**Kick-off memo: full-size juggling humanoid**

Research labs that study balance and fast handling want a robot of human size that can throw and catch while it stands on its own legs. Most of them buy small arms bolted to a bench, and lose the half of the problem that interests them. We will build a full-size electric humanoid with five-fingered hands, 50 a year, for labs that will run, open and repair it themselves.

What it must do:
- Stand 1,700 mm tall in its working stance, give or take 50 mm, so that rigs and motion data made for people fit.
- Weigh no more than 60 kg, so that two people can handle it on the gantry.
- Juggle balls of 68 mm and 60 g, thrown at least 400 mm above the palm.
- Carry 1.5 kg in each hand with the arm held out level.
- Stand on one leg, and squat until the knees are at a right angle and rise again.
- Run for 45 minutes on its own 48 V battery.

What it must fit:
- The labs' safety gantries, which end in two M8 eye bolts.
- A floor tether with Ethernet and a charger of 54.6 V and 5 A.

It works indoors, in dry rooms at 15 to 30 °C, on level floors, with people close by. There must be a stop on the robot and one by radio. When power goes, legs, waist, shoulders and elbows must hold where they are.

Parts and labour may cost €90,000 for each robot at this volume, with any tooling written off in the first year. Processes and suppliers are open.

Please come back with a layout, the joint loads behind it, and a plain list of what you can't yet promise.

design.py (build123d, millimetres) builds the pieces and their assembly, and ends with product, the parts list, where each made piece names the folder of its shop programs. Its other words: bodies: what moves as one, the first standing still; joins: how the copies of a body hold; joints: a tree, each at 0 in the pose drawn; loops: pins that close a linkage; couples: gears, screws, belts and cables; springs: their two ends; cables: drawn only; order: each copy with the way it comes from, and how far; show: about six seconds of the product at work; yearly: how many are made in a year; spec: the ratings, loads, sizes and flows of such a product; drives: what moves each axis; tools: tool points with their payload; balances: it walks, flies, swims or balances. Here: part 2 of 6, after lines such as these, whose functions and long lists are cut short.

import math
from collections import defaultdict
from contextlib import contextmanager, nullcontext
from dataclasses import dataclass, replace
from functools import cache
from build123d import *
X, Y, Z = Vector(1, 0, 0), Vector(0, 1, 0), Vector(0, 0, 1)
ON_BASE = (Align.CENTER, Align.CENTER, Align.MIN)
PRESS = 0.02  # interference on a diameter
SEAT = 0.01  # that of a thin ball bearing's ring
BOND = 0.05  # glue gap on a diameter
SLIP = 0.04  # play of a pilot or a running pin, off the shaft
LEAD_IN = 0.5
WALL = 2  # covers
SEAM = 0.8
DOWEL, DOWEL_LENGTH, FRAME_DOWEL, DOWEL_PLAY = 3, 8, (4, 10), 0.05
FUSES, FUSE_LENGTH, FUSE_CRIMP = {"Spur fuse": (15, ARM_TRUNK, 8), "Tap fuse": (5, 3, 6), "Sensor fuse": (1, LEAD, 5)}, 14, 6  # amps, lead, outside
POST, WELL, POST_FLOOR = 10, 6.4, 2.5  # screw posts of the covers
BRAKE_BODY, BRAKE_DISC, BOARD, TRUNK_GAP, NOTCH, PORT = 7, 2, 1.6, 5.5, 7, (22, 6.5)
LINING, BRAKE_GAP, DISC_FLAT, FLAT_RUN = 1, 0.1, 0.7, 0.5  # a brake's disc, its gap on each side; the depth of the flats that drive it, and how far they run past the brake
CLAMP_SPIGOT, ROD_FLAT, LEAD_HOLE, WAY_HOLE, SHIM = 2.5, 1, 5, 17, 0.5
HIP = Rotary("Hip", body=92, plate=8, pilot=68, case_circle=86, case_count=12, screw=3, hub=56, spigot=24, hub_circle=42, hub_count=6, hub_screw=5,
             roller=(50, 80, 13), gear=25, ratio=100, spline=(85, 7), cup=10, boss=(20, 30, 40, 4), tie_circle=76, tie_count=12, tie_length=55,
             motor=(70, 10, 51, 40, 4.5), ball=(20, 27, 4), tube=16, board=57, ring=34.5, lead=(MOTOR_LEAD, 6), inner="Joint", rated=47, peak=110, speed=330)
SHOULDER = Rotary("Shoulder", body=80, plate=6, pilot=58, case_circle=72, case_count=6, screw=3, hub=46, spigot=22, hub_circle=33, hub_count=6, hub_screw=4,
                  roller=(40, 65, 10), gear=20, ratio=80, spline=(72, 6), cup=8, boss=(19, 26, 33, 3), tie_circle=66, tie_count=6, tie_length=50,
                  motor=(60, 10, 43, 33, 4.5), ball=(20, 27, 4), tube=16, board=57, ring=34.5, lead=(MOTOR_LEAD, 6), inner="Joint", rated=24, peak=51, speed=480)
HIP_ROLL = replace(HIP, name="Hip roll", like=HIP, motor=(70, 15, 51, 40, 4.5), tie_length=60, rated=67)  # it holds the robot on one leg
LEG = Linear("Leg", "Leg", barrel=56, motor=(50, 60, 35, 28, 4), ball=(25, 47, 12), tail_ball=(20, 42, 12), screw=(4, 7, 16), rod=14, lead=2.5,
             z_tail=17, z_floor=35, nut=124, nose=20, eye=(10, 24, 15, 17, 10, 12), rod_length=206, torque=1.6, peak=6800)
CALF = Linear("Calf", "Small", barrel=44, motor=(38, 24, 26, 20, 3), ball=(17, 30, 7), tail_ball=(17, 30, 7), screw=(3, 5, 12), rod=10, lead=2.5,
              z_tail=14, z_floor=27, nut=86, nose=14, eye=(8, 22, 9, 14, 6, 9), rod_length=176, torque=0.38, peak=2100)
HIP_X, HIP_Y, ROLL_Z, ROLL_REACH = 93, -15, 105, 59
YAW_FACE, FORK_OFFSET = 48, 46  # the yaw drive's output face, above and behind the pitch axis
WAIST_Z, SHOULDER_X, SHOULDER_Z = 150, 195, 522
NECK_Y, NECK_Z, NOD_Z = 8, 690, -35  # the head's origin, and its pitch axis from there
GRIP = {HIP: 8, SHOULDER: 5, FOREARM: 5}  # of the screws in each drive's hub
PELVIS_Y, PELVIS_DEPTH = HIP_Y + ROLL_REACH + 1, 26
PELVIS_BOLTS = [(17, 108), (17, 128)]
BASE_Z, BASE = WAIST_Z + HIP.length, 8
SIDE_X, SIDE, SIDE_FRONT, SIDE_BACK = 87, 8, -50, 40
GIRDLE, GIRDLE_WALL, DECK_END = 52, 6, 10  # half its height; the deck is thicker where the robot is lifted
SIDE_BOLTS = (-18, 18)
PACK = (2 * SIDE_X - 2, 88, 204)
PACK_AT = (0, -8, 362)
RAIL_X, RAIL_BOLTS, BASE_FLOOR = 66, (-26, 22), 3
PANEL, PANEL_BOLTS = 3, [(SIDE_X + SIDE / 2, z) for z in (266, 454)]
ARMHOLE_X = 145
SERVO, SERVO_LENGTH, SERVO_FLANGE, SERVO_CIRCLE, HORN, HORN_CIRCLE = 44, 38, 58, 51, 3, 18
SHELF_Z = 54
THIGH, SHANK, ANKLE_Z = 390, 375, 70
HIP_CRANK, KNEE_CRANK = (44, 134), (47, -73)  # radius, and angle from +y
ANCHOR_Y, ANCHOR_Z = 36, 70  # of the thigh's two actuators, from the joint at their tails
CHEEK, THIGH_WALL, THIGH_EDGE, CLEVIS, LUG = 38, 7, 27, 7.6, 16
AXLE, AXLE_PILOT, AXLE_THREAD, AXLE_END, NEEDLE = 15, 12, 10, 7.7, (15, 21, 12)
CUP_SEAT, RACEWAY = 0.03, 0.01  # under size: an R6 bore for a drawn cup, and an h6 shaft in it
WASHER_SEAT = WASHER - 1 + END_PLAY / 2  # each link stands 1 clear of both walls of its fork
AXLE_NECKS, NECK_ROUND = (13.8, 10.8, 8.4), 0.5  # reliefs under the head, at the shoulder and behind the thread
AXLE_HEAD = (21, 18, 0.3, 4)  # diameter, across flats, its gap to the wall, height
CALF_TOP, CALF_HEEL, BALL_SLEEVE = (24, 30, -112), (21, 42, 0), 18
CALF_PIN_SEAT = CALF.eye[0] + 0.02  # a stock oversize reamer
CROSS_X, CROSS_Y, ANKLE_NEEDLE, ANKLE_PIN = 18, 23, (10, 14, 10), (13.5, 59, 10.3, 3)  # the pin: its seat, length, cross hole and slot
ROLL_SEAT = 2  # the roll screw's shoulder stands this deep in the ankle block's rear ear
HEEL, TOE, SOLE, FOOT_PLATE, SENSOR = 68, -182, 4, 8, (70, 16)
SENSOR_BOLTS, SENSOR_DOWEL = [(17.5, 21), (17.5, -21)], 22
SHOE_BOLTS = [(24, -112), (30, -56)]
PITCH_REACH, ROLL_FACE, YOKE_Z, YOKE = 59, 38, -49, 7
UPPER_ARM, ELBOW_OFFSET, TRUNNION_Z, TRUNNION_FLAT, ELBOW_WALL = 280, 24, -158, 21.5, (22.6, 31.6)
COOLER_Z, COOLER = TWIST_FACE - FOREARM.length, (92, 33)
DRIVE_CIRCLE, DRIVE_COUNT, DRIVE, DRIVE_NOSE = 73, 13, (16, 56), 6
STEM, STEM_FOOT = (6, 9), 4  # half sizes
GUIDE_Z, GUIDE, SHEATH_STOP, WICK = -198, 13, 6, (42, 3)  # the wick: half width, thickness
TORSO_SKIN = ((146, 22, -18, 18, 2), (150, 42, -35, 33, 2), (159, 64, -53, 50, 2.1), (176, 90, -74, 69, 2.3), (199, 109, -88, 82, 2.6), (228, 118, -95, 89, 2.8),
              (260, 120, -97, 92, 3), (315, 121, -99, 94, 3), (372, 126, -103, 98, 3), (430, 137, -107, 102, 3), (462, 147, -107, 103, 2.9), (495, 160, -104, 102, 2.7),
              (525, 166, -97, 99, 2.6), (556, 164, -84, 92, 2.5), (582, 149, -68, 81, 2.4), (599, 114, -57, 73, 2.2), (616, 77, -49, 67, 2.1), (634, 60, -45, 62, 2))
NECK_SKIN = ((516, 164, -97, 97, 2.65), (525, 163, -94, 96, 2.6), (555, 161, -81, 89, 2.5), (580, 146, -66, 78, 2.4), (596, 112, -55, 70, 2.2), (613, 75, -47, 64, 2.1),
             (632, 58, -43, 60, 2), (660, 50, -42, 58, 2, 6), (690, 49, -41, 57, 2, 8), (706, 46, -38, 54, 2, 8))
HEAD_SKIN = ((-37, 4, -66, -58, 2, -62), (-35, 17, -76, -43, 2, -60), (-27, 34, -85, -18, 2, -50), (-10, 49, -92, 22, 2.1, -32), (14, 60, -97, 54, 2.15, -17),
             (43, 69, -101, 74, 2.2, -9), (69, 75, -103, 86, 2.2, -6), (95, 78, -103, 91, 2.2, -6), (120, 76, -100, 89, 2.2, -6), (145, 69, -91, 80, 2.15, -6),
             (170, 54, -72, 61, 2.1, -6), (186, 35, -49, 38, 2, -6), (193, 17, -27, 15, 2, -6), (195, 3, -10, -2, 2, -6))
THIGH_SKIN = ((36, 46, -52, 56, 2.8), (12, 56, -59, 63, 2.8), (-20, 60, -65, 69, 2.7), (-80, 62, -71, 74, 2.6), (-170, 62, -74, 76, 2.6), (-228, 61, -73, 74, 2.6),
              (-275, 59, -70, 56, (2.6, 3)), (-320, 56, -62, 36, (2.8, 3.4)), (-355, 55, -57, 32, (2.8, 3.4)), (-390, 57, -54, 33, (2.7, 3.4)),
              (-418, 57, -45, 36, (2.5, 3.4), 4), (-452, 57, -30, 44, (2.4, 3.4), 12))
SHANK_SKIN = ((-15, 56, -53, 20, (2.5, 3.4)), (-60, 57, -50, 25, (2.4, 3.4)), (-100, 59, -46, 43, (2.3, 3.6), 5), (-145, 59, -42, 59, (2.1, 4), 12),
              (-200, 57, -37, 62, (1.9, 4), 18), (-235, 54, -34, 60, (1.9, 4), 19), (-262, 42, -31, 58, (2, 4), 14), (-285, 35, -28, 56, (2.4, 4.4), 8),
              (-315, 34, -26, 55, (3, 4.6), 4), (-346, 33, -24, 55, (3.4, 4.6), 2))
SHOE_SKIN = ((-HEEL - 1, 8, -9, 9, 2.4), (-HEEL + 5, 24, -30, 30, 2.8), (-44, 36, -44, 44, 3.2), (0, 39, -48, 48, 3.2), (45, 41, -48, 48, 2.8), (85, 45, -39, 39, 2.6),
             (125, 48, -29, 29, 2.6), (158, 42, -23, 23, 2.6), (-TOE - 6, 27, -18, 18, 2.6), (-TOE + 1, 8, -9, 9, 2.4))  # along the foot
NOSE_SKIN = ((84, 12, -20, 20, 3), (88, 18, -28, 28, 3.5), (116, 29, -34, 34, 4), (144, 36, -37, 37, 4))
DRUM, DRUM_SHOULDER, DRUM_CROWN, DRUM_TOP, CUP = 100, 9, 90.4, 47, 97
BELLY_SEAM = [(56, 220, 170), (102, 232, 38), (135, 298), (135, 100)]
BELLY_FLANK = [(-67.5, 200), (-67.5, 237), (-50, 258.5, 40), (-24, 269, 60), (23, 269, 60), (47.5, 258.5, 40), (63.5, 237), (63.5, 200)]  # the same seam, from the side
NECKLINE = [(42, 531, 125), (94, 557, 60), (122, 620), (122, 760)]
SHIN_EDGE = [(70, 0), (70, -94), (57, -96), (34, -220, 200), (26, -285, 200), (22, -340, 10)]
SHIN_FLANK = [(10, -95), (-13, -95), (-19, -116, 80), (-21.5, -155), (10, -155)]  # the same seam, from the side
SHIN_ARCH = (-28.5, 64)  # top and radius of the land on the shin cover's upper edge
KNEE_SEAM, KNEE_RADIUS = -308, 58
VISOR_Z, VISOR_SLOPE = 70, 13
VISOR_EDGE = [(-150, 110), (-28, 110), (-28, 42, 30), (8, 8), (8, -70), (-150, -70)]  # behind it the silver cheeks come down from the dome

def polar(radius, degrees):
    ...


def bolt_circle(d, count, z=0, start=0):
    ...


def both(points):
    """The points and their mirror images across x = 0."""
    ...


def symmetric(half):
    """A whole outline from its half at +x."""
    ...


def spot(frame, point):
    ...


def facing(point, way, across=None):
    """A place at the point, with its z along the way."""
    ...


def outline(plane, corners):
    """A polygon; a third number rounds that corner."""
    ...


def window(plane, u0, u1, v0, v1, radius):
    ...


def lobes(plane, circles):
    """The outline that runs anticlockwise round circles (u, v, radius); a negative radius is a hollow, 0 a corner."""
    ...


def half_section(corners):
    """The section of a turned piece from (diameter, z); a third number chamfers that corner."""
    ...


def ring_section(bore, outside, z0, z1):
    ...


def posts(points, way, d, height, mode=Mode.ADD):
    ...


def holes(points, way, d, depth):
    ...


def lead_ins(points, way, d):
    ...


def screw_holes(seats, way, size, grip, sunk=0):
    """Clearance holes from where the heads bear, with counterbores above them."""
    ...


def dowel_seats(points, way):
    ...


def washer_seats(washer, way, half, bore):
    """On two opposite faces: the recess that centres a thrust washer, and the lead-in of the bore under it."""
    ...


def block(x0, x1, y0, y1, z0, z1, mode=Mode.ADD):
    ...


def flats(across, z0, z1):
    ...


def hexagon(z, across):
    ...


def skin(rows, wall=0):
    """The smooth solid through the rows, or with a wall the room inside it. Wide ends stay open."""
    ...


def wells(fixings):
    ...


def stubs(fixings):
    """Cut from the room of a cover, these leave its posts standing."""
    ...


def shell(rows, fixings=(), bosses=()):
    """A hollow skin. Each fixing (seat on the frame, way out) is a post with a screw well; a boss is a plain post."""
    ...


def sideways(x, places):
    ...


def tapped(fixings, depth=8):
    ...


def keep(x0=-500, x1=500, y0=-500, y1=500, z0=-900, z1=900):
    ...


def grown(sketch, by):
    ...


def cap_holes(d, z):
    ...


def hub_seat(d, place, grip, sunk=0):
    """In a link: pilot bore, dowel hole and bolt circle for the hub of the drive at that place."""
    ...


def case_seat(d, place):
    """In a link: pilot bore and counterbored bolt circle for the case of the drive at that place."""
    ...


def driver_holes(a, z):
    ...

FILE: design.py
def make_screw_nut(a):
    tail, front, body, z_body = a.tail_ball[0] + SEAT, a.ball[0] + SEAT, a.motor[3] - BOND, a.z_nut + a.tail_ball[2]
    floor = (z_body if a is LEG else a.z_nut) + 1
    with BuildPart() as nut:
        revolve(half_section([(0, a.z_nut), (tail, a.z_nut, 0.3), (tail, z_body), (body, z_body, LEAD_IN), (body, a.z_front - a.ball[2]), (front, a.z_front - a.ball[2]), (front, a.z_front, 0.3),
                              (a.rod + 0.6, a.z_front), (a.rod + 0.6, a.z_front - 1), (a.rod + 4, a.z_front - 1), (a.rod + 4, floor), (0, floor)]), Axis.Z)
        flats(body - 2 * DISC_FLAT, z_body, a.z_brake + BRAKE_BODY + BRAKE_DISC + FLAT_RUN)
    return nut.part


def make_screw_rod(a):
    """With its cage of rollers at the far end; z = 0 is the centre of its eye."""
    top = -a.eye[3]
    foot, cage = top - a.rod_length, 22 if a is LEG else 11
    with BuildPart() as rod:
        revolve(half_section([(0, foot), (a.rod + 3.9, foot), (a.rod + 3.9, foot + cage), (a.rod - SLIP, foot + cage), (a.rod - SLIP, top, LEAD_IN), (0, top)]), Axis.Z)
        holes([(0, 0, top)], -Z, a.eye[4], a.eye[5] + 3)
        flats(a.rod - 2 * ROD_FLAT - SLIP, *((top - 26, top - 18) if a is LEG else (foot + cage, top)))  # the thigh's are for the spanner only
    return rod.part


def make_rod_bush(a):
    """Guide bush with a wiper lip. The small one has two flats that take the screw's torque."""
    seat, length = a.rod + 4 + 2 * PRESS, 0.75 * a.rod
    with BuildPart() as bush:
        revolve(half_section([(a.rod, -length), (seat, -length, 0.3), (seat, 0), (a.rod + 8, 0), (a.rod + 8, 1), (a.rod, 2)]), Axis.Z)
        for side in (1, -1) * (a is not LEG):
            block(side * (a.rod / 2 - ROD_FLAT), side * (a.rod / 2 + 0.5), -a.rod / 3, a.rod / 3, -length, 1)
    return bush.part


def make_micro_driver(a):
    with BuildPart() as driver:
        Cylinder(a.driver / 2, 2, align=ON_BASE)
        block(-a.driver / 3, a.driver / 3, -a.driver / 5, a.driver / 5, 2, 5)
        block(0.2 - PORT[0] / 2, PORT[0] / 2 - 0.2, 0, a.barrel / 2, 0, 2)
        block(0.2 - PORT[0] / 2, PORT[0] / 2 - 0.2, a.driver / 2, a.barrel / 2, 2, PORT[1] - 0.2)
        for side in (1, -1):  # trunk in and out
            extrude(window(Plane.XZ.offset(-a.barrel / 2), side * TRUNK_GAP - 4.5, side * TRUNK_GAP + 4.5, 1, PORT[1] - 1, 1), 7, dir=-Y, mode=Mode.SUBTRACT)
        holes(driver_holes(a, 0), Z, 2.2, 2)
    return driver.part


def make_rod_end(a):
    """The calf's holds a ball; the others run on their pins with a lined bore.
    Its shoulder is tightened on a shim, which is chosen so that the eye stands square at full torque: 25 N m on M10, 8 N m on M6."""
    bore, outside, width, neck, thread, reach = a.eye
    with BuildPart() as eye:
        with BuildSketch(Plane.YZ):
            Circle(outside / 2)
        extrude(amount=(5 if a is CALF else width) / 2, both=True)
        revolve(half_section([(0, -neck - reach), (thread, -neck - reach, LEAD_IN), (thread, SHIM - neck), (a.shoulder, SHIM - neck), (a.shoulder, SHIM + 2 - neck),
                              (thread - 1.5, -outside / 2 + 1), (0, -outside / 2 + 1)]), Axis.Z)
        if a is CALF:
            Sphere(bore + 0.03, rotation=(0, 90, 0), mode=Mode.SUBTRACT)
        else:
            holes([(-width, 0, 0)], X, bore, 2 * width)
    return eye.part


def make_rod_end_ball():
    bore, _, width = CALF.eye[:3]
    with BuildPart() as ball:
        Sphere(bore)
        Cylinder(bore / 2 + 0.8, BALL_SLEEVE)
        Hole(bore / 2)
    return ball.part


# ---------------------------------------------------------------- pelvis and legs
ROLL_SEATS = {side: facing((side * HIP_X, PELVIS_Y - 1, ROLL_Z), Y, X) for side in (1, -1)}
PELVIS_FIXINGS = [((side * 38, PELVIS_Y + PELVIS_DEPTH, z), Y) for z in (86, 126) for side in (1, -1)]
NOSE_FIXINGS = [((side * 7, PELVIS_Y - 12, 106), -Y) for side in (1, -1)]
PELVIS_WAY = 122  # height of the trunks' hole
PELVIS_DOWELS = both([(23.5, PELVIS_Y, 118)])
IMU_BOLTS = both([(14, PELVIS_Y + HIP.plate, 86)])
THIGH_X = CHEEK + 1 + THIGH_WALL
THIGH_FIXINGS = {"front": sideways(THIGH_X, [(-12, -50), (-12, -262)]), "rear": sideways(THIGH_X, [(12, -50), (12, -262)]), "knee": sideways(THIGH_X, [(-12, -322), (-12, -348)]),
                 "cheeks": sideways(THIGH_X, [(12, -322), (12, -348)])}
BEAM = CALF_TOP[0] - BALL_SLEEVE / 2
SHIN_FIXINGS, CALF_FIXINGS = sideways(BEAM, [(-10, -88)]), sideways(BEAM, [(-3, -226), (-3, -292)])
SHIN_PEG = (0, -20, -262)
KNEE_HOLLOW = [(13, -250, 12), (13, -305, 10), (CHEEK + 2, -350, 10), (CHEEK + 2, -470)]  # the knee's rod and the shank swing in here
FOOT_TOP = SOLE + FOOT_PLATE - ANKLE_Z


def make_pelvis_frame():
    face, cup = Plane.XZ.offset(-PELVIS_Y), HIP.body / 2 + 4
    half = [(22, 72, 12), (48, 62, -9), (HIP_X, ROLL_Z, cup), (44, 160, -20)]
    with BuildPart() as pelvis:
        extrude(lobes(face, symmetric(half)), PELVIS_DEPTH, dir=Y)
        for seat in ROLL_SEATS.values():
            holes([spot(seat, Z * HIP.z_mount)], Y, HIP.body + 1, PELVIS_DEPTH)
            case_seat(HIP, seat)
        extrude(window(face.offset(-HIP.plate), -28, 28, 70, 136, 7), PELVIS_DEPTH, dir=Y, mode=Mode.SUBTRACT)
        screw_holes(both([(x, PELVIS_Y + HIP.plate, z) for x, z in PELVIS_BOLTS]), -Y, 5, HIP.plate)
        holes(PELVIS_DOWELS, Y, FRAME_DOWEL[0] + DOWEL_PLAY, HIP.plate)
        holes(IMU_BOLTS, -Y, 3, HIP.plate)
        holes([(0, PELVIS_Y, PELVIS_WAY)], Y, WAY_HOLE, HIP.plate)
        tapped(PELVIS_FIXINGS)
    return pelvis.part


def make_waist_bracket():
    under = WAIST_Z - GRIP[HIP]
    with BuildPart() as bracket:
        extrude(outline(Plane.YZ, [(-30, WAIST_Z), (-30, under), (0, under, 9), (PELVIS_Y - 12, 100), (PELVIS_Y, 100), (PELVIS_Y, WAIST_Z)]), 30, both=True)
        extrude(outline(Plane.XY, [(-30, -30, 29), (30, -30, 29), (30, PELVIS_Y), (-30, PELVIS_Y)]), WAIST_Z, mode=Mode.INTERSECT)
        extrude(window(Plane.XY, -26, 26, -50, PELVIS_Y - 12, 7), under, mode=Mode.SUBTRACT)
        hub_seat(HIP, Pos(0, 0, WAIST_Z), GRIP[HIP])
        holes(both([(x, PELVIS_Y, z) for x, z in PELVIS_BOLTS]), -Y, 5, 13)
        dowel_seats(PELVIS_DOWELS, -Y)
        holes([(0, PELVIS_Y, PELVIS_WAY)], -Y, WAY_HOLE, 13)
        tapped(NOSE_FIXINGS, 12)
    return bracket.part


def make_inertial_unit():
    with BuildPart() as unit:
        block(-18, 18, 0, 3, -11, 11)
        block(-10, 10, 3, 12, -11, 11)
        screw_holes(both([(14, 0, 0)]), Y, 3, 3)
    return unit.part


def make_pelvis_cover():
    """Two round housings over the hip roll drives, and a hollow between them for the trunks."""
    depth, half = HIP_ROLL.length + 20, [(22, 72, 15), (46, 56, -5), (HIP_X - 3, ROLL_Z + 4, 60), (26, 166, -22)]
    rim = lobes(Plane.XZ.offset(-PELVIS_Y), symmetric(half)).face()
    with BuildPart() as room:
        extrude(grown(rim, -WALL), depth - WALL, dir=Y)
        for side in (1, -1):
            block(0, side * 200, PELVIS_Y + depth - 26, 200, 0, 200, Mode.SUBTRACT)
        for side in (1, -1):
            with Locations(facing((side * (HIP_X - 3), PELVIS_Y + depth - 26, ROLL_Z + 4), Y)):
                add(round_end(59 - WALL, 26 - WALL))
        block(-70, 70, PELVIS_Y + 40, PELVIS_Y + depth - 3 - WALL, 80 + WALL, 138 - WALL)
        stubs(PELVIS_FIXINGS)
    with BuildPart() as cover:
        extrude(rim, depth - 24, dir=Y)
        for side in (1, -1):
            with Locations(facing((side * (HIP_X - 3), PELVIS_Y + depth - 26, ROLL_Z + 4), Y)):
                add(round_end(59.5, 26))
        extrude(window(Plane.YZ, PELVIS_Y + 40, PELVIS_Y + depth - 3, 80, 138, 3), 70, both=True)
        add(room.part, mode=Mode.SUBTRACT)
        wells(PELVIS_FIXINGS)
    return cover.part


def round_end(radius, height):
    with BuildPart() as end:
        revolve(outline(Plane.XZ, [(0, 0), (radius, 0), (radius, height, height - 3), (0, height)]), Axis.Z)
    return end.part


def make_pelvis_nose():
    with BuildPart() as nose:
        add(shell(NOSE_SKIN, NOSE_FIXINGS))
        keep(y1=4)
        posts([seat for seat, _ in NOSE_FIXINGS], -Y, POST, 30)
        wells(NOSE_FIXINGS)
    return nose.part


def cradle_seats(d, reach, face):
    """A bracket bolts to one drive's hub, at y = reach, and carries the next drive across it, output down at z = -face."""
    way = 4.5 if d is HIP else 3.5
    case_seat(d, Pos(0, 0, -face))
    hub_seat(d, facing((0, reach, 0), Y, X), GRIP[d], 24)
    extrude(window(Plane.XY, -way, way, 20, reach - 5, way - 0.3), d.hub, mode=Mode.SUBTRACT)  # way for the trunk


def make_hip_bracket():
    """A cup round the yaw drive. Its wall rises and thickens toward the upright, and carries the leg's moments into it."""
    half, face = HIP.hub / 2 + 3, ROLL_Z - YAW_FACE
    with BuildPart() as bracket:
        extrude(lobes(Plane.XY, symmetric([(0, 0, CUP / 2), (half, ROLL_REACH, 0)])), face - 1, dir=-Z)
        extrude(outline(Plane.YZ, [(-50, -42), (30, 0), (30, 9), (-50, 9)]), CUP, both=True, mode=Mode.SUBTRACT)
        posts([(0, ROLL_REACH, 0)], -Y, 2 * half, ROLL_REACH - HIP.body / 2 + 8)
        holes([(0, 0, HIP.z_mount - face)], Z, HIP.body + 0.5, 100)
        cradle_seats(HIP, ROLL_REACH, face)
    return bracket.part


def make_hip_drum():
    top, foot, skirt, crown = YAW_FACE - ROLL_Z + HIP.length, YAW_FACE - ROLL_Z + HIP.z_mount + 0.5, CUP / 2 + 0.3, DRUM_CROWN / 2
    fixings = [(p, Z) for p in cap_holes(HIP, top)[2:4]]
    with BuildPart() as drum:
        revolve(outline(Plane.XZ, [(skirt, foot), (DRUM / 2, foot), (DRUM / 2, DRUM_SHOULDER, 5), (crown, DRUM_SHOULDER + 1), (crown, top + 3, 8), (24, DRUM_TOP, 20), (0, DRUM_TOP),
                                   (0, DRUM_TOP - WALL), (23.5, DRUM_TOP - WALL, 18), (crown - WALL, top + 1.8, 6), (crown - WALL, DRUM_SHOULDER - 1), (skirt, DRUM_SHOULDER - WALL, 4)]), Axis.Z)
        posts([seat for seat, _ in fixings], Z, POST - 1, 7)
        wells(fixings)
        block(-DRUM, DRUM, 18, DRUM, foot, 0.5, Mode.SUBTRACT)
        block(-HIP.hub / 2 - 4, HIP.hub / 2 + 4, 30, 60, foot, HIP.hub / 2 + 4, Mode.SUBTRACT)
        extrude(window(Plane.XY, -5, 5, 22, 60, 4), DRUM_TOP, mode=Mode.SUBTRACT)  # way for the trunk
    return drum.part


def clevis(y, z):
    """Reamed in line for the screw that pins a leg actuator's eye: its ground shoulder lies in both cheeks."""
    holes([(LUG, y, z)], -X, LEG.eye[0], 2 * LUG)


def needle_seats():
    holes([(-CHEEK, 0, 0)], X, NEEDLE[1] - CUP_SEAT, 2 * CHEEK)
    washer_seats("Thrust washer", X, CHEEK, NEEDLE[1] - CUP_SEAT)


def make_hip_fork():
    pin, under, back = polar(*HIP_CRANK), YAW_FACE - GRIP[HIP], FORK_OFFSET + 30
    with BuildPart() as fork:
        extrude(lobes(Plane.YZ, [(0, 0, 18), (back, under - 4, 0), (back, YAW_FACE, 0), (-18, YAW_FACE, 0)]), CHEEK, both=True)
        extrude(outline(Plane.XY, [(-CHEEK, -50), (CHEEK, -50), (CHEEK, back, 26), (-CHEEK, back, 26)]), 60, both=True, mode=Mode.INTERSECT)
        extrude(lobes(Plane.YZ, [(*pin, 13), (-26, 4, -8), (-17, -4, 0), (-10, -4, 0), (-10, YAW_FACE, 0), (-24, YAW_FACE, 0)]), LUG, both=True)
        extrude(window(Plane.XY.offset(under), NEEDLE[2] + WASHER_SEAT - CHEEK, CHEEK - WASHER_SEAT - NEEDLE[2], -12, back + 20, 6.5), -70, mode=Mode.SUBTRACT)
        block(-CLEVIS, CLEVIS, -50, -16, -30, 60, Mode.SUBTRACT)
        block(-CLEVIS, CLEVIS, -50, 0, -30, 22, Mode.SUBTRACT)
        for side in (1, -1):  # pockets in the front leave a ledge above, and a rib at each edge
            extrude(window(Plane.XZ.offset(15.5), side * (LUG + 3), side * (CHEEK - 5), 2, under - 2, 6.5), 5, mode=Mode.SUBTRACT)
        hub_seat(HIP, Pos(0, FORK_OFFSET, YAW_FACE), GRIP[HIP])
        needle_seats()
        clevis(*pin)
    return fork.part


def make_leg_axle():
    """Case-hardened and ground: the needles run on it. Its nut clamps one wall of the thigh against the shoulder, so that the fork is not squeezed."""
    (head, shoulder, tail), (rim, across, gap, height), inner = AXLE_NECKS, AXLE_HEAD, THIGH_WALL - THIGH_X
    under, journal, pilot = THIGH_X + gap, AXLE - RACEWAY, AXLE_PILOT - PRESS
    with BuildPart() as axle:
        revolve(half_section([(0, under + height), (rim, under + height, LEAD_IN), (rim, under), (head, under), (head, under - 2), (journal, under - 2), (journal, inner, 0.3),
                              (shoulder, inner), (shoulder, inner - 1.5), (pilot, inner - 1.5), (pilot, 1.5 - THIGH_X, 0.3), (tail, 1.5 - THIGH_X), (tail, -0.5 - THIGH_X),
                              (AXLE_THREAD, -0.5 - THIGH_X), (AXLE_THREAD, -THIGH_X - AXLE_END, 0.7), (0, -THIGH_X - AXLE_END)]), Axis.Z)
        fillet([edge for edge in axle.edges().filter_by(GeomType.CIRCLE) if round(2 * edge.radius, 2) in AXLE_NECKS], NECK_ROUND)
        flats(across, under, under + height)
    return axle.part


def make_lock_nut(thread, across, height):
    with BuildPart() as nut:
        extrude(hexagon(0, across), height)
        Hole(thread / 2)
    return nut.part


def make_thigh_frame():
    """Two ribbed walls, joined by a bridge for each actuator's tail."""
    inner, edge = CHEEK + 1, THIGH_EDGE
    bays = [(-ANCHOR_Z + 14, 40), (ANCHOR_Z + 14 - THIGH, -ANCHOR_Z - 14), (-THIGH - 40, ANCHOR_Z - 14 - THIGH)]
    with BuildPart() as thigh:
        extrude(lobes(Plane.YZ, [(0, 0, 18), (18 - edge, -100, 18), (18 - edge, 45 - THIGH, 18), (0, -THIGH, 18), (edge - 18, 120 - THIGH, 18), (edge - 18, -45, 18)]), THIGH_X, both=True)
        for z0, z1 in bays[::2]:
            extrude(window(Plane.XZ, -inner, inner, z0, z1, 8.5), 40, both=True, mode=Mode.SUBTRACT)
        extrude(window(Plane.XZ, -24, 24, *bays[1], 12), 40, both=True, mode=Mode.SUBTRACT)
        extrude(window(Plane.XZ.offset(2), -inner, inner, bays[1][0], 40, 8.5), 40, mode=Mode.SUBTRACT)
        extrude(window(Plane.XZ.offset(-2), -inner, inner, -THIGH - 40, bays[1][1], 8.5), -40, mode=Mode.SUBTRACT)
        for way, z in ((1, -ANCHOR_Z), (-1, ANCHOR_Z - THIGH)):
            extrude(lobes(Plane.YZ, [(way * ANCHOR_Y, z, 14), (way * 10, z + way * 14, 0), (way * 10, z - way * 14, 0)]), LUG, both=True)
            block(-CLEVIS, CLEVIS, way * 22, way * 60, z - 15, z + 15, Mode.SUBTRACT)
            clevis(way * ANCHOR_Y, z)
        for side in (1, -1):
            for z in (-92, -146, -200):
                extrude(window(Plane.YZ.offset(side * (inner + 2.5)), -20, 20, z - 48, z, 8.5), side * THIGH_WALL, mode=Mode.SUBTRACT)
        for way, z in ((1, 0), (-1, -THIGH)):
            extrude(outline(Plane.XZ, symmetric([(inner, z + way * 15), (inner + 1.4, z + way * 19)])), 40, both=True, mode=Mode.SUBTRACT)  # leads the washers in
            holes([(-THIGH_X, 0, z)], X, AXLE_PILOT, THIGH_X)
            holes([(THIGH_X, 0, z)], -X, AXLE, THIGH_X)
            lead_ins([(THIGH_X, 0, z)], -X, AXLE)
        tapped(sum(THIGH_FIXINGS.values(), []))
    return thigh.part


@cache
def thigh_shell():
    with BuildPart() as cover:
        add(shell(THIGH_SKIN, sum(THIGH_FIXINGS.values(), [])))
        extrude(lobes(Plane.YZ, [(0, 0, 32), (-90, -34, 0), (-90, -THIGH, 0), (-KNEE_RADIUS - 1, -THIGH, 0), (0, -THIGH, KNEE_RADIUS), (90, 20 - THIGH, 0), (90, -34, 0)]),
                80, both=True, mode=Mode.INTERSECT)
        extrude(window(Plane.XZ, -CHEEK - 2, CHEEK + 2, -31, 80, 20), 100, both=True, mode=Mode.SUBTRACT)
    return cover.part


def make_thigh_front_cover():
    with BuildPart() as cover:
        add(thigh_shell())
        keep(y1=-SEAM / 2, z0=KNEE_SEAM)
    return cover.part


def make_knee_cover():
    with BuildPart() as cover:
        add(thigh_shell())
        keep(y1=-SEAM / 2, z1=KNEE_SEAM - SEAM)
    return cover.part


def make_thigh_rear_cover():
    with BuildPart() as cover:
        add(thigh_shell())
        keep(y0=SEAM / 2, z0=KNEE_SEAM)
        extrude(outline(Plane.XZ, symmetric(KNEE_HOLLOW)), -90, mode=Mode.SUBTRACT)
    return cover.part


def make_knee_cheek(side):
    with BuildPart() as cheek:
        add(thigh_shell())
        keep(x0=0, x1=side * 90, y0=SEAM / 2, z1=KNEE_SEAM - SEAM)
        extrude(outline(Plane.XZ, symmetric(KNEE_HOLLOW)), -90, mode=Mode.SUBTRACT)
    return cheek.part


def make_shank_frame():
    pin, ear = polar(*KNEE_CRANK), CROSS_X + 1
    side_view = [(0, 0, 18), (-2, -40, 18), (-8, -290, 12), (0, -SHANK, 13), (45, -290, -40), (14, CALF_TOP[2] - 22, -9), (*CALF_TOP[1:], 9), (34, -80, -18), (*pin, 14)]
    front_view = [(CHEEK, 30), (CHEEK, -18, 12), (BEAM, -76, 20), (BEAM, 62 - SHANK, 9), (ear + 10, 44 - SHANK, 9), (ear + 10, -SHANK - 20)]
    with BuildPart() as shank:
        extrude(lobes(Plane.YZ, side_view), CHEEK, both=True)
        extrude(outline(Plane.XZ, symmetric(front_view)), 60, both=True, mode=Mode.INTERSECT)
        extrude(window(Plane.XZ, -CLEVIS, CLEVIS, -68, 40, 6.5), 60, both=True, mode=Mode.SUBTRACT)
        extrude(window(Plane.XZ, -24, 24, -20, 40, 8.5), 60, both=True, mode=Mode.SUBTRACT)
        extrude(window(Plane.XZ, -ear, ear, -SHANK - 40, 40 - SHANK, 8.5), 60, both=True, mode=Mode.SUBTRACT)
        needle_seats()
        clevis(*pin)
        holes([(-BEAM, *CALF_TOP[1:])], X, CALF_PIN_SEAT, 2 * BEAM)
        holes([(-40, 0, -SHANK)], X, ANKLE_NEEDLE[1] - CUP_SEAT, 80)
        for side in (1, -1):
            holes([(side * LUG, *pin)], X * side, 20, 30)  # for the clevis screw's head, and the socket on its nut
            lead_ins([(side * (ear + 10), 0, -SHANK)], X * -side, ANKLE_NEEDLE[1] - CUP_SEAT)
            for z0, z1 in ((-216, -130), (-282, -236)):
                extrude(window(Plane.YZ.offset(side * 5), -16, 1, z0, z1, 6.5), side * BEAM, mode=Mode.SUBTRACT)
        tapped(SHIN_FIXINGS + CALF_FIXINGS)
        holes([SHIN_PEG], Y, 6.3, 8)
    return shank.part


@cache
def shank_shell(shin):
    with BuildPart() as cover:
        add(shell(SHANK_SKIN, SHIN_FIXINGS, [(SHIN_PEG, -Y)]) if shin else shell(SHANK_SKIN, CALF_FIXINGS))
        holes([(-80, 0, 0)], X, 2 * (KNEE_RADIUS + SEAM), 160)
    return cover.part


def shin_field(gap):
    with BuildPart() as field:
        extrude(grown(outline(Plane.XZ.offset(-4 - gap), symmetric(SHIN_EDGE)), gap), 90, dir=-Y)
        block(-80, 80, gap - 9, 20, -400, -215, Mode.SUBTRACT)
        extrude(grown(outline(Plane.YZ, SHIN_FLANK), -gap), 80, both=True, mode=Mode.SUBTRACT)  # squares the edges of both covers
        for side in (1, -1):
            block(side * 45, side * 66, 0, 60, -93, -10)
    return field.part


def make_shin_cover():
    top, radius = SHIN_ARCH
    with BuildPart() as cover:
        add(shank_shell(shin=True))
        add(shin_field(-SEAM / 2), mode=Mode.INTERSECT)
        with BuildSketch(Plane.XZ.offset(30)), Locations((0, top - radius)):
            Circle(radius + 5)
            Circle(radius, mode=Mode.SUBTRACT)
            split(bisect_by=Plane.XZ.offset(radius - top), keep=Keep.BOTTOM)
        extrude(amount=30, mode=Mode.SUBTRACT)
        posts([SHIN_PEG], Y, 6, 5)
    return cover.part


def make_calf_cover(side):
    with BuildPart() as cover:
        add(shank_shell(shin=False))
        keep(x0=side * SEAM / 2, x1=side * 90, z0=-318, z1=-94)
        add(shin_field(SEAM / 2), mode=Mode.SUBTRACT)
        seat, out = CALF_FIXINGS[-2 if side > 0 else -1]
        with Locations(facing(Vector(seat) + out * 18, out)):
            add(round_end(8, 7))  # a boss stands proud round the lower screw
        wells([(seat, out)])
    return cover.part


def make_ankle_cross():
    with BuildPart() as cross:
        extrude(outline(Plane.XY, symmetric([(10, -CROSS_Y), (10, -10, 4.5), (CROSS_X, -10), (CROSS_X, 10), (10, 10, 4.5), (10, CROSS_Y)])), 10, both=True)
        for way, half, bore in ((Y, CROSS_Y, ANKLE_NEEDLE[1] - CUP_SEAT), (X, CROSS_X, ANKLE_PIN[0])):
            holes([way * -half], way, bore, 2 * half)
            washer_seats("Ankle washer", way, half, bore)
    return cross.part


def make_ankle_pin():
    """Pressed through the cross, with a journal at each end. The slot lines its hole up with the roll screw, which passes through and locks it"""
    seat, length, hole, slot = ANKLE_PIN
    end = [(0, length / 2), (ANKLE_NEEDLE[0] - RACEWAY, length / 2, LEAD_IN), (ANKLE_NEEDLE[0] - RACEWAY, CROSS_X), (seat + PRESS, CROSS_X, LEAD_IN)]
    with BuildPart() as pin:
        revolve(half_section([*end, *((d, -z, *more) for d, z, *more in reversed(end))]), Axis.Z)
        holes([(0, -seat, 0)], Y, hole, 2 * seat)
        block(-slot / 2, slot / 2, -seat, seat, length / 2 - 1, length / 2, Mode.SUBTRACT)
    return pin.part


def make_ankle_block():
    foot, gap, half = FOOT_TOP + SENSOR[1], CROSS_Y + 1, CALF_HEEL[0] - BALL_SLEEVE / 2
    with BuildPart() as ankle:
        extrude(outline(Plane.YZ, [(-34, foot), (34, foot), (CALF_HEEL[1] + 9, -8, 9), (CALF_HEEL[1] + 9, 10, 8), (gap, 10), (gap, foot + 8, 6.5), (-gap, foot + 8, 6.5),
                                   (-gap, 10), (-34, 10, 3)]), half, both=True)
        extrude(window(Plane.XY.offset(foot), -27, 27, -34, 34, 12), 8)
        screw_holes(both([(x, y, foot + 8) for x, y in SENSOR_BOLTS]), -Z, 5, 8)
        holes(both([(SENSOR_DOWEL, 0, foot)]), Z, DOWEL + DOWEL_PLAY, 8)
        holes([(0, -34, 0)], Y, ANKLE_NEEDLE[0], 20)
        holes([(0, gap, 0)], Y, ANKLE_NEEDLE[0], ROLL_SEAT)
        holes([(0, gap, 0)], Y, 8, 30)
        holes([(-half, *CALF_HEEL[1:])], X, CALF_PIN_SEAT, 2 * half)
    return ankle.part


def make_foot_sensor():
    with BuildPart() as sensor:
        revolve(half_section([(0, 0), (SENSOR[0], 0), (SENSOR[0], 11), (SENSOR[0] - 6, 11), (SENSOR[0] - 6, SENSOR[1]), (0, SENSOR[1])]), Axis.Z)
        holes(both([(x, y, 0) for x, y in SENSOR_BOLTS]), Z, 5, SENSOR[1])
        posts(both([(SENSOR_DOWEL, 0, -3)]), Z, DOWEL, SENSOR[1] + 6)
    return sensor.part


def footprint(z, less):
    return lobes(Plane.XY.offset(z), symmetric([(9, TOE + 40, 39 - less), (9, HEEL - 28, 28 - less)]))


def make_foot_plate():
    with BuildPart() as plate:
        extrude(footprint(FOOT_TOP - FOOT_PLATE, 6), FOOT_PLATE, dir=Z)
        for x0, x1, y0, y1 in ((-22, -2, -102, -66), (2, 22, -102, -66), (-24, 24, -160, -122)):
            extrude(window(Plane.XY.offset(FOOT_TOP), x0, x1, y0, y1, 7), -5, mode=Mode.SUBTRACT)
        screw_holes(both([(x, y, FOOT_TOP - 3) for x, y in SENSOR_BOLTS]), Z, 5, 4, 5)
        holes(both([(SENSOR_DOWEL, 0, FOOT_TOP)]), -Z, DOWEL + DOWEL_PLAY, FOOT_PLATE)
        screw_holes(both([(x, y, FOOT_TOP - 3) for x, y in SHOE_BOLTS]), Z, 3, 4, 5)
    return plate.part


def make_sole():
    with BuildPart() as sole:
        extrude(footprint(0, 0), SOLE, dir=Z)
    return sole.part

def make_shoe():
    lying, bolts = Pos(0, 0, SOLE - ANKLE_Z) * Rot(90, 0, 0) * Rot(0, 0, 180), both([(x, y, FOOT_TOP) for x, y in SHOE_BOLTS])
    with BuildPart() as room:
        add(lying * skin(SHOE_SKIN, WALL))
        holes(bolts, Z, 8, 60)
    with BuildPart() as shoe:
        add(lying * skin(SHOE_SKIN))
        add(room.part, mode=Mode.SUBTRACT)
        keep(z0=SOLE - ANKLE_Z + 0.5)
        extrude(window(Plane.XY.offset(FOOT_TOP + 10), -29, 29, -42, 54, 15), 60, mode=Mode.SUBTRACT)
        holes(bolts, Z, 2.3, 8)
    return shoe.part


# ---------------------------------------------------------------- torso, neck and head
PITCH_SEATS = {side: facing((side * (SHOULDER_X - PITCH_REACH), 0, SHOULDER_Z), X * -side, Z * side) for side in (1, -1)}
TORSO_FIXINGS = {"chest": sideways(SIDE_X + SIDE, [(-16, 300), (-16, 420)]), "back": sideways(SIDE_X + SIDE, [(10, 300), (10, 420)]),
                 "belly": sideways(SIDE_X + SIDE, [(-32, BASE_Z + BASE / 2), (30, BASE_Z + BASE / 2)])}
SIDE_FEET = both([(SIDE_X + SIDE / 2, y) for y in SIDE_BOLTS])
PACK_BOLTS, PACK_EAR = both([(SIDE_X + SIDE / 2, SIDE_FRONT, z) for z in (290, 440)]), 2
DECK_Z = SHOULDER_Z + GIRDLE
NECK_WAY = (0, -29, DECK_Z)
SLEEVE_LUGS = [((side * 120, 0, DECK_Z), Z) for side in (1, -1)]
LIFTING_POINTS, LIFTING_SOCKET = both([(SIDE_X + SIDE / 2, SIDE_BOLTS[1], DECK_Z)]), 25
PANEL_Y = SIDE_BACK + PANEL
# on the back panel: middle (x, z), size (x, z, height), screw pitch (x, z)
COMPUTER = ((-28, 414), (104, 84, 30), (94, 60))
CONTROLLER = ((58, 414), (52, 84, 16), (42, 60))
POWER_BOARD = ((-24, 316), (120, 96, BOARD), (110, 86))
POWER_SOCKETS = {"supply": (50, -8), "return": (50, 12), "coil": (51, -27), "tether": (42, -40), "left leg": (20, -41), "waist": (-4, -41), "right leg": (-28, -41),
                 "computer": (-44, 34), "right arm": (-24, 41), "neck": (-2, 41), "left arm": (20, 41), "stop": (40, 39), "button": (50, 29), "controller": (-24, 12), "dump": (-52, -32)}
CONTACTORS = [((62, z), (44, 46, 32), (34, 30)) for z in (326, 279)]  # in series
PACK_LEADS_Z = 361
# on the girdle's deck: middle (x, y), size (y, x, height), screw pitch (y, x)
DECK_UNITS = {"Safety relay": ((55, 0), (80, 40, 20), (70, 28)), "Dump resistor": ((-55, 0), (80, 30, 16), (70, 20))}
STANDOFF = 5
STOP_AT, BUTTON_AT, TETHER_AT = (0, 97, 492), (122, 26, 380), (0, 88, 250)
SHELF_BOLTS = {"visor": both([(43, -42)]), "nape": both([(52, 24)])}
DOME_FIXINGS = [((side * 16, 56, 106), Y) for side in (1, -1)]
CAMERA_BOLTS = both([(20, -64)])


def panel_bolts(unit):
    return [(unit[2][0] * u / 2, unit[2][1] * v / 2, 0) for u in (1, -1) for v in (1, -1)]


def on_panel(unit, lift=0):
    return facing((unit[0][0], PANEL_Y + lift, unit[0][1]), Y, -X)


def on_deck(unit, lift=0):
    return Pos(*unit[0], DECK_Z + lift) * Rot(0, 0, 90)


def make_torso_base():
    with BuildPart() as base:
        extrude(window(Plane.XY.offset(BASE_Z), -SIDE_X - SIDE, SIDE_X + SIDE, SIDE_FRONT, 46, 8), BASE)
        holes([(0, 0, BASE_Z)], Z, HIP.board, BASE)
        screw_holes(cap_holes(HIP, BASE_Z + 4), -Z, 3, 4, 4)
        screw_holes([(*p, BASE_Z) for p in SIDE_FEET], Z, 4, BASE)
        holes(both([(SIDE_X + SIDE / 2, 0, BASE_Z)]), Z, FRAME_DOWEL[0] + DOWEL_PLAY, BASE)
        screw_holes(both([(RAIL_X, y, BASE_Z) for y in RAIL_BOLTS]), Z, 3, BASE_FLOOR)
        for side in (1, -1):
            extrude(window(Plane.XY.offset(BASE_Z + BASE_FLOOR), side * 50, side * 80, -42, 38, 8.5), BASE, mode=Mode.SUBTRACT)
        tapped(TORSO_FIXINGS["belly"])
    return base.part


def make_torso_side():
    foot, top = BASE_Z + BASE, SHOULDER_Z - GIRDLE
    with BuildPart() as plate:
        block(-SIDE / 2, SIDE / 2, SIDE_FRONT, SIDE_BACK, foot, top)
        for z0, z1 in ((312, 356), (364, 408)):
            extrude(window(Plane.YZ, SIDE_FRONT + 12, SIDE_BACK - 12, z0, z1, 10), SIDE, both=True, mode=Mode.SUBTRACT)
        holes([(0, y, z) for _, y, z in PACK_BOLTS[::2]], Y, 4, 11)
        dowel_seats([(0, 0, foot)], Z)
        dowel_seats([(0, 0, top)], -Z)
        holes([(-SIDE / 2, *seat[1:]) for seat, _ in (TORSO_FIXINGS["chest"] + TORSO_FIXINGS["back"])[::2]], X, 3, SIDE)
        holes([(0, y, foot) for y in SIDE_BOLTS], Z, 4, 12)
        holes([(0, y, top) for y in SIDE_BOLTS], -Z, 4, 13)
        holes([(0, SIDE_BACK, z) for _, z in PANEL_BOLTS], -Y, 3, 9)
    return plate.part


def make_shoulder_girdle():
    half, inside = SHOULDER_X - PITCH_REACH - 1, GIRDLE - GIRDLE_WALL
    with BuildPart() as girdle:
        extrude(window(Plane.YZ, -41, 41, SHOULDER_Z - GIRDLE, DECK_Z, 5), half, both=True)
        block(10 - half, half - 10, -41, 41, SHOULDER_Z - GIRDLE, DECK_Z)
        extrude(outline(Plane.XZ, symmetric([(half - SHOULDER.plate, SHOULDER_Z - inside, 5.5), (half - SHOULDER.plate, SHOULDER_Z + inside, 5.5), (114, SHOULDER_Z + inside, 12),
                                             (104, DECK_Z - DECK_END), (78, DECK_Z - DECK_END), (68, SHOULDER_Z + inside, 12)])), 50, both=True, mode=Mode.SUBTRACT)
        for seat in PITCH_SEATS.values():
            case_seat(SHOULDER, seat)
        screw_holes([(*p, SHOULDER_Z - inside) for p in SIDE_FEET], -Z, 4, GIRDLE_WALL)
        holes(both([(SIDE_X + SIDE / 2, 0, SHOULDER_Z - inside)]), -Z, FRAME_DOWEL[0] + DOWEL_PLAY, GIRDLE_WALL)
        holes([(*p, DECK_Z) for p in SIDE_FEET], -Z, 8, DECK_END)  # the key reaches the screws below through these; the rear two take the lifting sockets
        holes([(x, y + NECK_Y, DECK_Z) for x, y, _ in bolt_circle(SERVO_CIRCLE, 4, 0, 45)], -Z, 3, GIRDLE_WALL)
        tapped(SLEEVE_LUGS, GIRDLE_WALL)
        holes([spot(on_deck(unit), p) for unit in DECK_UNITS.values() for p in panel_bolts(unit)], -Z, 3, GIRDLE_WALL)
        holes([NECK_WAY], -Z, WAY_HOLE, GIRDLE_WALL)  # the head's trunk
        extrude(window(Plane.XY.offset(SHOULDER_Z - inside), -70, 70, -26, 26, 12), -GIRDLE_WALL, mode=Mode.SUBTRACT)
    return girdle.part


def make_lifting_socket():
    """Takes an M8 eye bolt for the hoist or the safety gantry."""
    with BuildPart() as socket:
        extrude(hexagon(0, 17), LIFTING_SOCKET)
        posts([(0, 0, 0)], -Z, 8, DECK_END)
        holes([(0, 0, LIFTING_SOCKET)], -Z, 8, 15)
    return socket.part


def make_battery():
    with BuildPart() as pack:
        extrude(window(Plane.YZ, -PACK[1] / 2, PACK[1] / 2, -PACK[2] / 2, PACK[2] / 2, 6), PACK[0] / 2, both=True)
        for ear in (Vector(p) - Vector(PACK_AT) for p in PACK_BOLTS):
            block(0, math.copysign(SIDE_X + SIDE - 0.2, ear.X), ear.Y - PACK_EAR, ear.Y, ear.Z - 10, ear.Z + 10)
            holes([ear], -Y, 5, PACK_EAR)
    return pack.part


def make_battery_rail():
    """The pack rides up its ramp and rests on it."""
    foot, top = BASE_Z + BASE_FLOOR, PACK_AT[2] - PACK[2] / 2
    with BuildPart() as rail:
        extrude(outline(Plane.YZ, [(-40, foot), (32, foot), (32, top), (-30, top), (-40, top - 3)]), 5, both=True)
        holes([(0, y, foot) for y in RAIL_BOLTS], Z, 2.3, 8)
    return rail.part


def make_back_panel():
    """Lies flat here: its y is the robot's z."""
    ear, waist = SIDE_X + SIDE + 2, SIDE_X + SIDE - 2
    with BuildPart() as panel:
        extrude(outline(Plane.XY, symmetric([(ear, 256, 5), (ear, 278, 3), (waist, 284, 3), (waist, 436, 3), (ear, 442, 3), (ear, 464, 5)])), PANEL)
        screw_holes(both([(*p, 0) for p in PANEL_BOLTS]), Z, 3, PANEL)
        for unit in (COMPUTER, CONTROLLER, POWER_BOARD, *CONTACTORS):
            holes([(u - unit[0][0], v + unit[0][1], 0) for u, v, _ in panel_bolts(unit)], Z, 3, PANEL)
        extrude(window(Plane.XY, -78, -40, PACK_LEADS_Z - 9, PACK_LEADS_Z + 9, 6), PANEL, mode=Mode.SUBTRACT)  # the pack's leads
    return panel.part


def make_boxed_unit(unit, fins=0):
    width, height, depth = unit[1]
    with BuildPart() as box:
        extrude(window(Plane.XY, -width / 2, width / 2, -height / 2, height / 2, 3), 3)
        extrude(window(Plane.XY, 9 - width / 2, width / 2 - 9, -height / 2, height / 2, 3), depth)
        screw_holes(panel_bolts(unit), Z, 3, 3)
        if fins:
            with Locations((0, 0, depth)), GridLocations(6, 0, fins, 1):
                Box(3.5, height, 20, mode=Mode.SUBTRACT)
            posts([(0, 0, depth - 10)], Z, 50, 10)  # its fan
            revolve(ring_section(20, 46, depth - 8, depth), Axis.Z, mode=Mode.SUBTRACT)
    return box.part


def make_line_fuse(lead, outside):
    """Crimped into the live core of a lead, just where that is spliced to a heavier one, and moulded over"""
    with BuildPart() as fuse:
        revolve(half_section([(0, 0), (outside, 0, 1), (outside, FUSE_LENGTH, 1), (0, FUSE_LENGTH)]), Axis.Z)
        holes([(0, 0, 0)], Z, lead, FUSE_CRIMP)
        holes([(0, 0, FUSE_LENGTH)], -Z, lead, FUSE_CRIMP)
    return fuse.part


def make_power_board():
    with BuildPart() as board:
        Box(*POWER_BOARD[1], align=ON_BASE)
        holes(panel_bolts(POWER_BOARD), Z, 3.2, BOARD)
    return board.part


def make_panel_part(hole, head, height, depth):
    """A button or socket that a nut holds in a round panel hole; the panel's face is z = 0."""
    with BuildPart() as part:
        stem = [(hole + 4, 2), (hole, 2), (hole, height / 2), (head, height / 2)] if head > hole + 4 else []
        revolve(half_section([(0, -depth), (hole, -depth, LEAD_IN), (hole, 0), (hole + 4, 0), *stem, (head, height, height / 5), (0, height)]), Axis.Z)
    return part.part


def make_panel_nut(hole):
    with BuildPart() as nut:
        extrude(hexagon(0, hole + 3), 3)
        Hole(hole / 2)
    return nut.part


def belly_field(gap):
    """On the flanks the seam is cut from the side, so that neither shell ends in a feather edge."""
    with BuildPart() as field:
        extrude(grown(outline(Plane.XZ, symmetric(BELLY_SEAM)), gap), 200, both=True)
        for side in (1, -1):
            extrude(grown(outline(Plane.YZ.offset(side * SIDE_X), BELLY_FLANK), gap), 40, dir=X * side)
    return field.part


def torso_shell(part, way, pads=()):
    """The front (way -1) or rear half of the vest or of the belly."""
    fixings = [f for f in TORSO_FIXINGS[part] if f[0][1] * way > 0]
    with BuildPart() as field:
        block(-ARMHOLE_X, ARMHOLE_X, way * SEAM / 2, way * 150, 120, 700)
        if part == "belly":
            add(belly_field(-SEAM), mode=Mode.INTERSECT)
            holes([(0, 0, 100)], Z, HIP.body + 3, 80)
            for seat, out in fixings:
                posts([seat], out, POST + 4, 16)
        else:
            add(belly_field(0), mode=Mode.SUBTRACT)
            extrude(outline(Plane.XZ, symmetric(NECKLINE)), 200, both=True, mode=Mode.SUBTRACT)
            holes([(-200, 0, SHOULDER_Z)], X, 98, 400)
    with BuildPart() as bounds:
        block(WALL - ARMHOLE_X, ARMHOLE_X - WALL, -way * 5, way * 160, 100, 720)
        stubs(fixings)
        for at, out, d in pads:
            holes([Vector(at) - out * 3], out, d + 12, 20)
    with BuildPart() as torso:
        add(skin(TORSO_SKIN) & field.part)
        add(skin(TORSO_SKIN, WALL) & bounds.part, mode=Mode.SUBTRACT)
        wells(fixings)
    return torso.part


def make_chest_shell():
    return torso_shell("chest", -1)


def make_back_shell():
    pads = ((STOP_AT, Y, 16), (TETHER_AT, Y, 16), (BUTTON_AT, X, 12))
    with BuildPart() as openings:
        with BuildSketch(Plane.XZ.offset(-70)), Locations((0, 304), (0, 416)), GridLocations(60, 10, 2, 4):
            Rectangle(48, 4)  # air comes in below and leaves above
        extrude(amount=-50)
        for at, way, d in pads:
            posts([Vector(at) - way * 4], way, d + 0.3, 20)
            posts([at], way, d + 7, 20)
    with BuildPart() as back:
        add(torso_shell("back", 1, pads))
        add(openings.part, mode=Mode.SUBTRACT)
    return back.part


def make_belly_shell(way):
    return torso_shell("belly", way)


def collar_field():
    """The sleeve reaches this far under the neckline, where the two shells trap it."""
    with BuildPart() as field:
        extrude(grown(outline(Plane.XZ, symmetric(NECKLINE)), 8), 200, both=True)
        extrude(window(Plane.XY.offset(DECK_Z), -129, 129, -14, 14, 8), 30, both=True)
        holes([(x, y, SHOULDER_Z) for x, y, _ in LIFTING_POINTS], Z, 22, 120)
    return field.part


def make_neck_sleeve():
    with BuildPart() as sleeve:
        add(shell(NECK_SKIN, SLEEVE_LUGS))
        add(collar_field(), mode=Mode.INTERSECT)
    return sleeve.part


def make_neck_servo():
    with BuildPart() as servo:
        revolve(half_section([(0, 0), (SERVO_FLANGE, 0), (SERVO_FLANGE, 3), (SERVO, 3), (SERVO, SERVO_LENGTH, 2), (26.1, SERVO_LENGTH), (26.1, SERVO_LENGTH - 6), (0, SERVO_LENGTH - 6)]), Axis.Z)
        screw_holes(bolt_circle(SERVO_CIRCLE, 4, 0, 45), Z, 3, 3)
    return servo.part


def make_neck_servo_horn():
    with BuildPart() as horn:
        posts([(0, 0, SERVO_LENGTH - 5.9)], Z, 26, 5.9 + HORN)
        holes(bolt_circle(HORN_CIRCLE, 4, SERVO_LENGTH + HORN, 45), -Z, 3, 7)
    return horn.part


def make_neck_post():
    foot, face = DECK_Z + SERVO_LENGTH + HORN - NECK_Z, -SERVO / 2
    with BuildPart() as post:
        extrude(lobes(Plane.YZ.offset(face), [(0, NOD_Z, SERVO_FLANGE / 2), (-25, foot + 5, -9), (-16, foot, 0), (16, foot, 0), (25, foot + 5, -9)]), 6, dir=-X)
        extrude(outline(Plane.XY.offset(foot), [(face, -16), (16, -16, 12), (16, 16, 12), (face, 16)]), 5)
        screw_holes(bolt_circle(HORN_CIRCLE, 4, foot, 45), Z, 3, 5)
        holes([(face, y, z + NOD_Z) for y, z, _ in bolt_circle(SERVO_CIRCLE, 4, 0, 45)], -X, 3, 6)
        holes([(face, 0, NOD_Z)], -X, 34, 6)
    return post.part


def make_head_carrier():
    face = SERVO_LENGTH + HORN - SERVO / 2
    with BuildPart() as carrier:
        extrude(lobes(Plane.YZ.offset(face), [(0, NOD_Z, 15), (13, SHELF_Z, 0), (-13, SHELF_Z, 0)]), 12, dir=X)
        extrude(outline(Plane.XZ, [(face, SHELF_Z - 20), (face + 12, SHELF_Z - 20), (46, SHELF_Z), (-44, SHELF_Z)]), 3, both=True)
        extrude(outline(Plane.XY.offset(SHELF_Z), symmetric([(30, -76, 8), (60, -20, 8), (58, 32, 8), (26, 56)])), 3)
        block(-24, 24, 46, 56, SHELF_Z, 112)
        for x in (-22, 22):
            extrude(outline(Plane.YZ.offset(x), [(-54, SHELF_Z), (50, SHELF_Z), (50, 100)]), 2, both=True)
        screw_holes([(face + 5, y, z + NOD_Z) for y, z, _ in bolt_circle(HORN_CIRCLE, 4, 0, 45)], -X, 3, 5, 7)
        screw_holes([(*p, SHELF_Z) for p in CAMERA_BOLTS + sum(SHELF_BOLTS.values(), [])], Z, 3, 3)
        holes([seat for seat, _ in DOME_FIXINGS], -Y, 2.3, 10)
    return carrier.part


def make_camera():
    with BuildPart() as camera:
        extrude(window(Plane.XZ.offset(54), -31, 31, SHELF_Z - 30, SHELF_Z, 5), 20)
        posts([(x, -74, SHELF_Z - 20) for x in (-20, 0, 20)], -Y, 10, 2)
        holes([(*p, SHELF_Z) for p in CAMERA_BOLTS], -Z, 3, 7)
    return camera.part


def brow(lift):
    return Plane(origin=(0, 0, VISOR_Z + lift), x_dir=X, z_dir=(0, *polar(1, 90 + VISOR_SLOPE)))


def make_head_dome():
    with BuildPart() as dome:
        add(shell(HEAD_SKIN, DOME_FIXINGS))
        split(bisect_by=brow(SEAM / 2), keep=Keep.TOP)
    return dome.part


def make_face_shell(part):
    """The visor or the nape: the head below the dome, which hangs on the carrier's shelf by two ledges."""
    with BuildPart() as room:
        add(skin(HEAD_SKIN, WALL))
        for x, y in SHELF_BOLTS[part]:
            block(x - math.copysign(4, x), 2 * x, y - 6, y + 6, SHELF_Z - 8, SHELF_Z, Mode.SUBTRACT)
    with BuildPart() as face:
        add(skin(HEAD_SKIN))
        add(room.part, mode=Mode.SUBTRACT)
        split(bisect_by=brow(-SEAM / 2), keep=Keep.BOTTOM)
        revolve(outline(Plane.XZ, [(0, -60), (53, -60), (52, 14), (44, 32), (0, 32)]), Axis.Z, mode=Mode.SUBTRACT)
        if part == "nape":
            extrude(grown(outline(Plane.YZ, VISOR_EDGE), SEAM), 100, both=True, mode=Mode.SUBTRACT)
        else:
            extrude(outline(Plane.YZ, VISOR_EDGE), 100, both=True, mode=Mode.INTERSECT)
        holes([(*p, SHELF_Z) for p in SHELF_BOLTS[part]], -Z, 2.3, 8)
    return face.part


# ---------------------------------------------------------------- arms
YOKE_BACK, YOKE_FRONT = ROLL_FACE + 9, -SHOULDER.can / 2
CAP_FIXINGS = {-1: [((side * 9, YOKE_FRONT, YOKE_Z + YOKE / 2), -Y) for side in (1, -1)], 1: [((side * 12, YOKE_BACK, -34), Y) for side in (1, -1)]}
CONE_FIXINGS = [((SHOULDER.hub / 2 + 3, 43, z), X) for z in (-9, -22)]  # as the shoulder bracket lies
ARM_FACE = YOKE_Z - SHOULDER.length
SLEEVE_FIXINGS = sideways(ELBOW_WALL[1], [(-14, -144), (-14, -214)])
STEM_Z = COOLER_Z - COOLER[1]
DRIVE_PLACES = bolt_circle(DRIVE_CIRCLE, DRIVE_COUNT, STEM_Z + DRIVE_NOSE, -90)
BETWEEN_DRIVES = bolt_circle(59, DRIVE_COUNT, STEM_Z, 180 / DRIVE_COUNT - 90)
STEM_BOLTS = [BETWEEN_DRIVES[k] for k in (2, 6, 10)]
CHANNELS = [bolt_circle(85, DRIVE_COUNT, STEM_Z, 180 / DRIVE_COUNT - 90)[k] for k in (7, 10)]
LEAD_WAYS = bolt_circle(54, DRIVE_COUNT, COOLER_Z, 180 / DRIVE_COUNT - 90)
FOREARM_FIXINGS = [((0, STEM[1], z), Y) for z in (-146, -216.5)]
SHELL_WELLS = both([(38, -57, 19), (30.5, -210, 16)])  # x, z, and the y from which each is open to the side
SHELL_BOLTS = [place[:2] for place in SHELL_WELLS]
FILL_VALVE = facing((0, 37.5, -165), Y)
GUIDE_EYES = [(0, -28), (9, -27.5), (18, -24), (22, -5.6), (22, 5.6), None, (6, 27.5), (-6, 27.5), None, (-22, 5.6), (-22, -5.6), (-18, -24), (-9, -27.5)]  # one for each finger drive
SECOND_EYE = (-22, 0)  # one drive spreads two fingers
WRIST_AXIS = Vector(DRIVE_PLACES[GUIDE_EYES.index(None)][:2])  # of the wrist drive at +x
GUIDE_FIXINGS = [((0, -17, GUIDE_Z), -Z)]
ALL_EYES = [eye for eye in GUIDE_EYES if eye] + both([SECOND_EYE])
HAND_BOARD, HAND_BOARD_Z, HAND_BOARD_PITCH = (44, 46), -160, 38
WRIST_SOCKETS = [(-18.6, v, 90) for v in (3.5, -3.6)]  # place and turn
FINGER_SOCKETS = [(18.6, v, 90) for v in (10.6, 3.5, -3.6)] + both([(18.6, v, 90) for v in (-10.7, -17.8)] + [(11.8, v, 0) for v in (-14, -19.4)])
HAND_SOCKETS = [*FINGER_SOCKETS[:5], WRIST_SOCKETS[0], *FINGER_SOCKETS[5:7], WRIST_SOCKETS[1], *FINGER_SOCKETS[7:]]  # in the order of the drives


def make_shoulder_bracket():
    half, foot, rim = SHOULDER.hub / 2 + 3, 1 - ROLL_FACE, SHOULDER.case_circle / 2 + 4.5
    with BuildPart() as bracket:
        extrude(lobes(Plane.XZ.offset(-PITCH_REACH), [(0, 0, half), (-half, foot, 0), (half, foot, 0)]), PITCH_REACH - SHOULDER.body / 2 + 8, dir=-Y)
        holes([(0, 0, SHOULDER.z_mount - ROLL_FACE)], Z, SHOULDER.body + 1, 100)
        extrude(lobes(Plane.XY.offset(foot), symmetric([(0, 0, rim), (half + 10.5, 0.92 * rim, -10.5), (half, PITCH_REACH, 0)])), SHOULDER.plate, dir=Z)
        cradle_seats(SHOULDER, PITCH_REACH, ROLL_FACE)
        for side in (1, -1):
            tapped([((side * seat[0], *seat[1:]), X * side) for seat, _ in CONE_FIXINGS], 7.3)
    return bracket.part
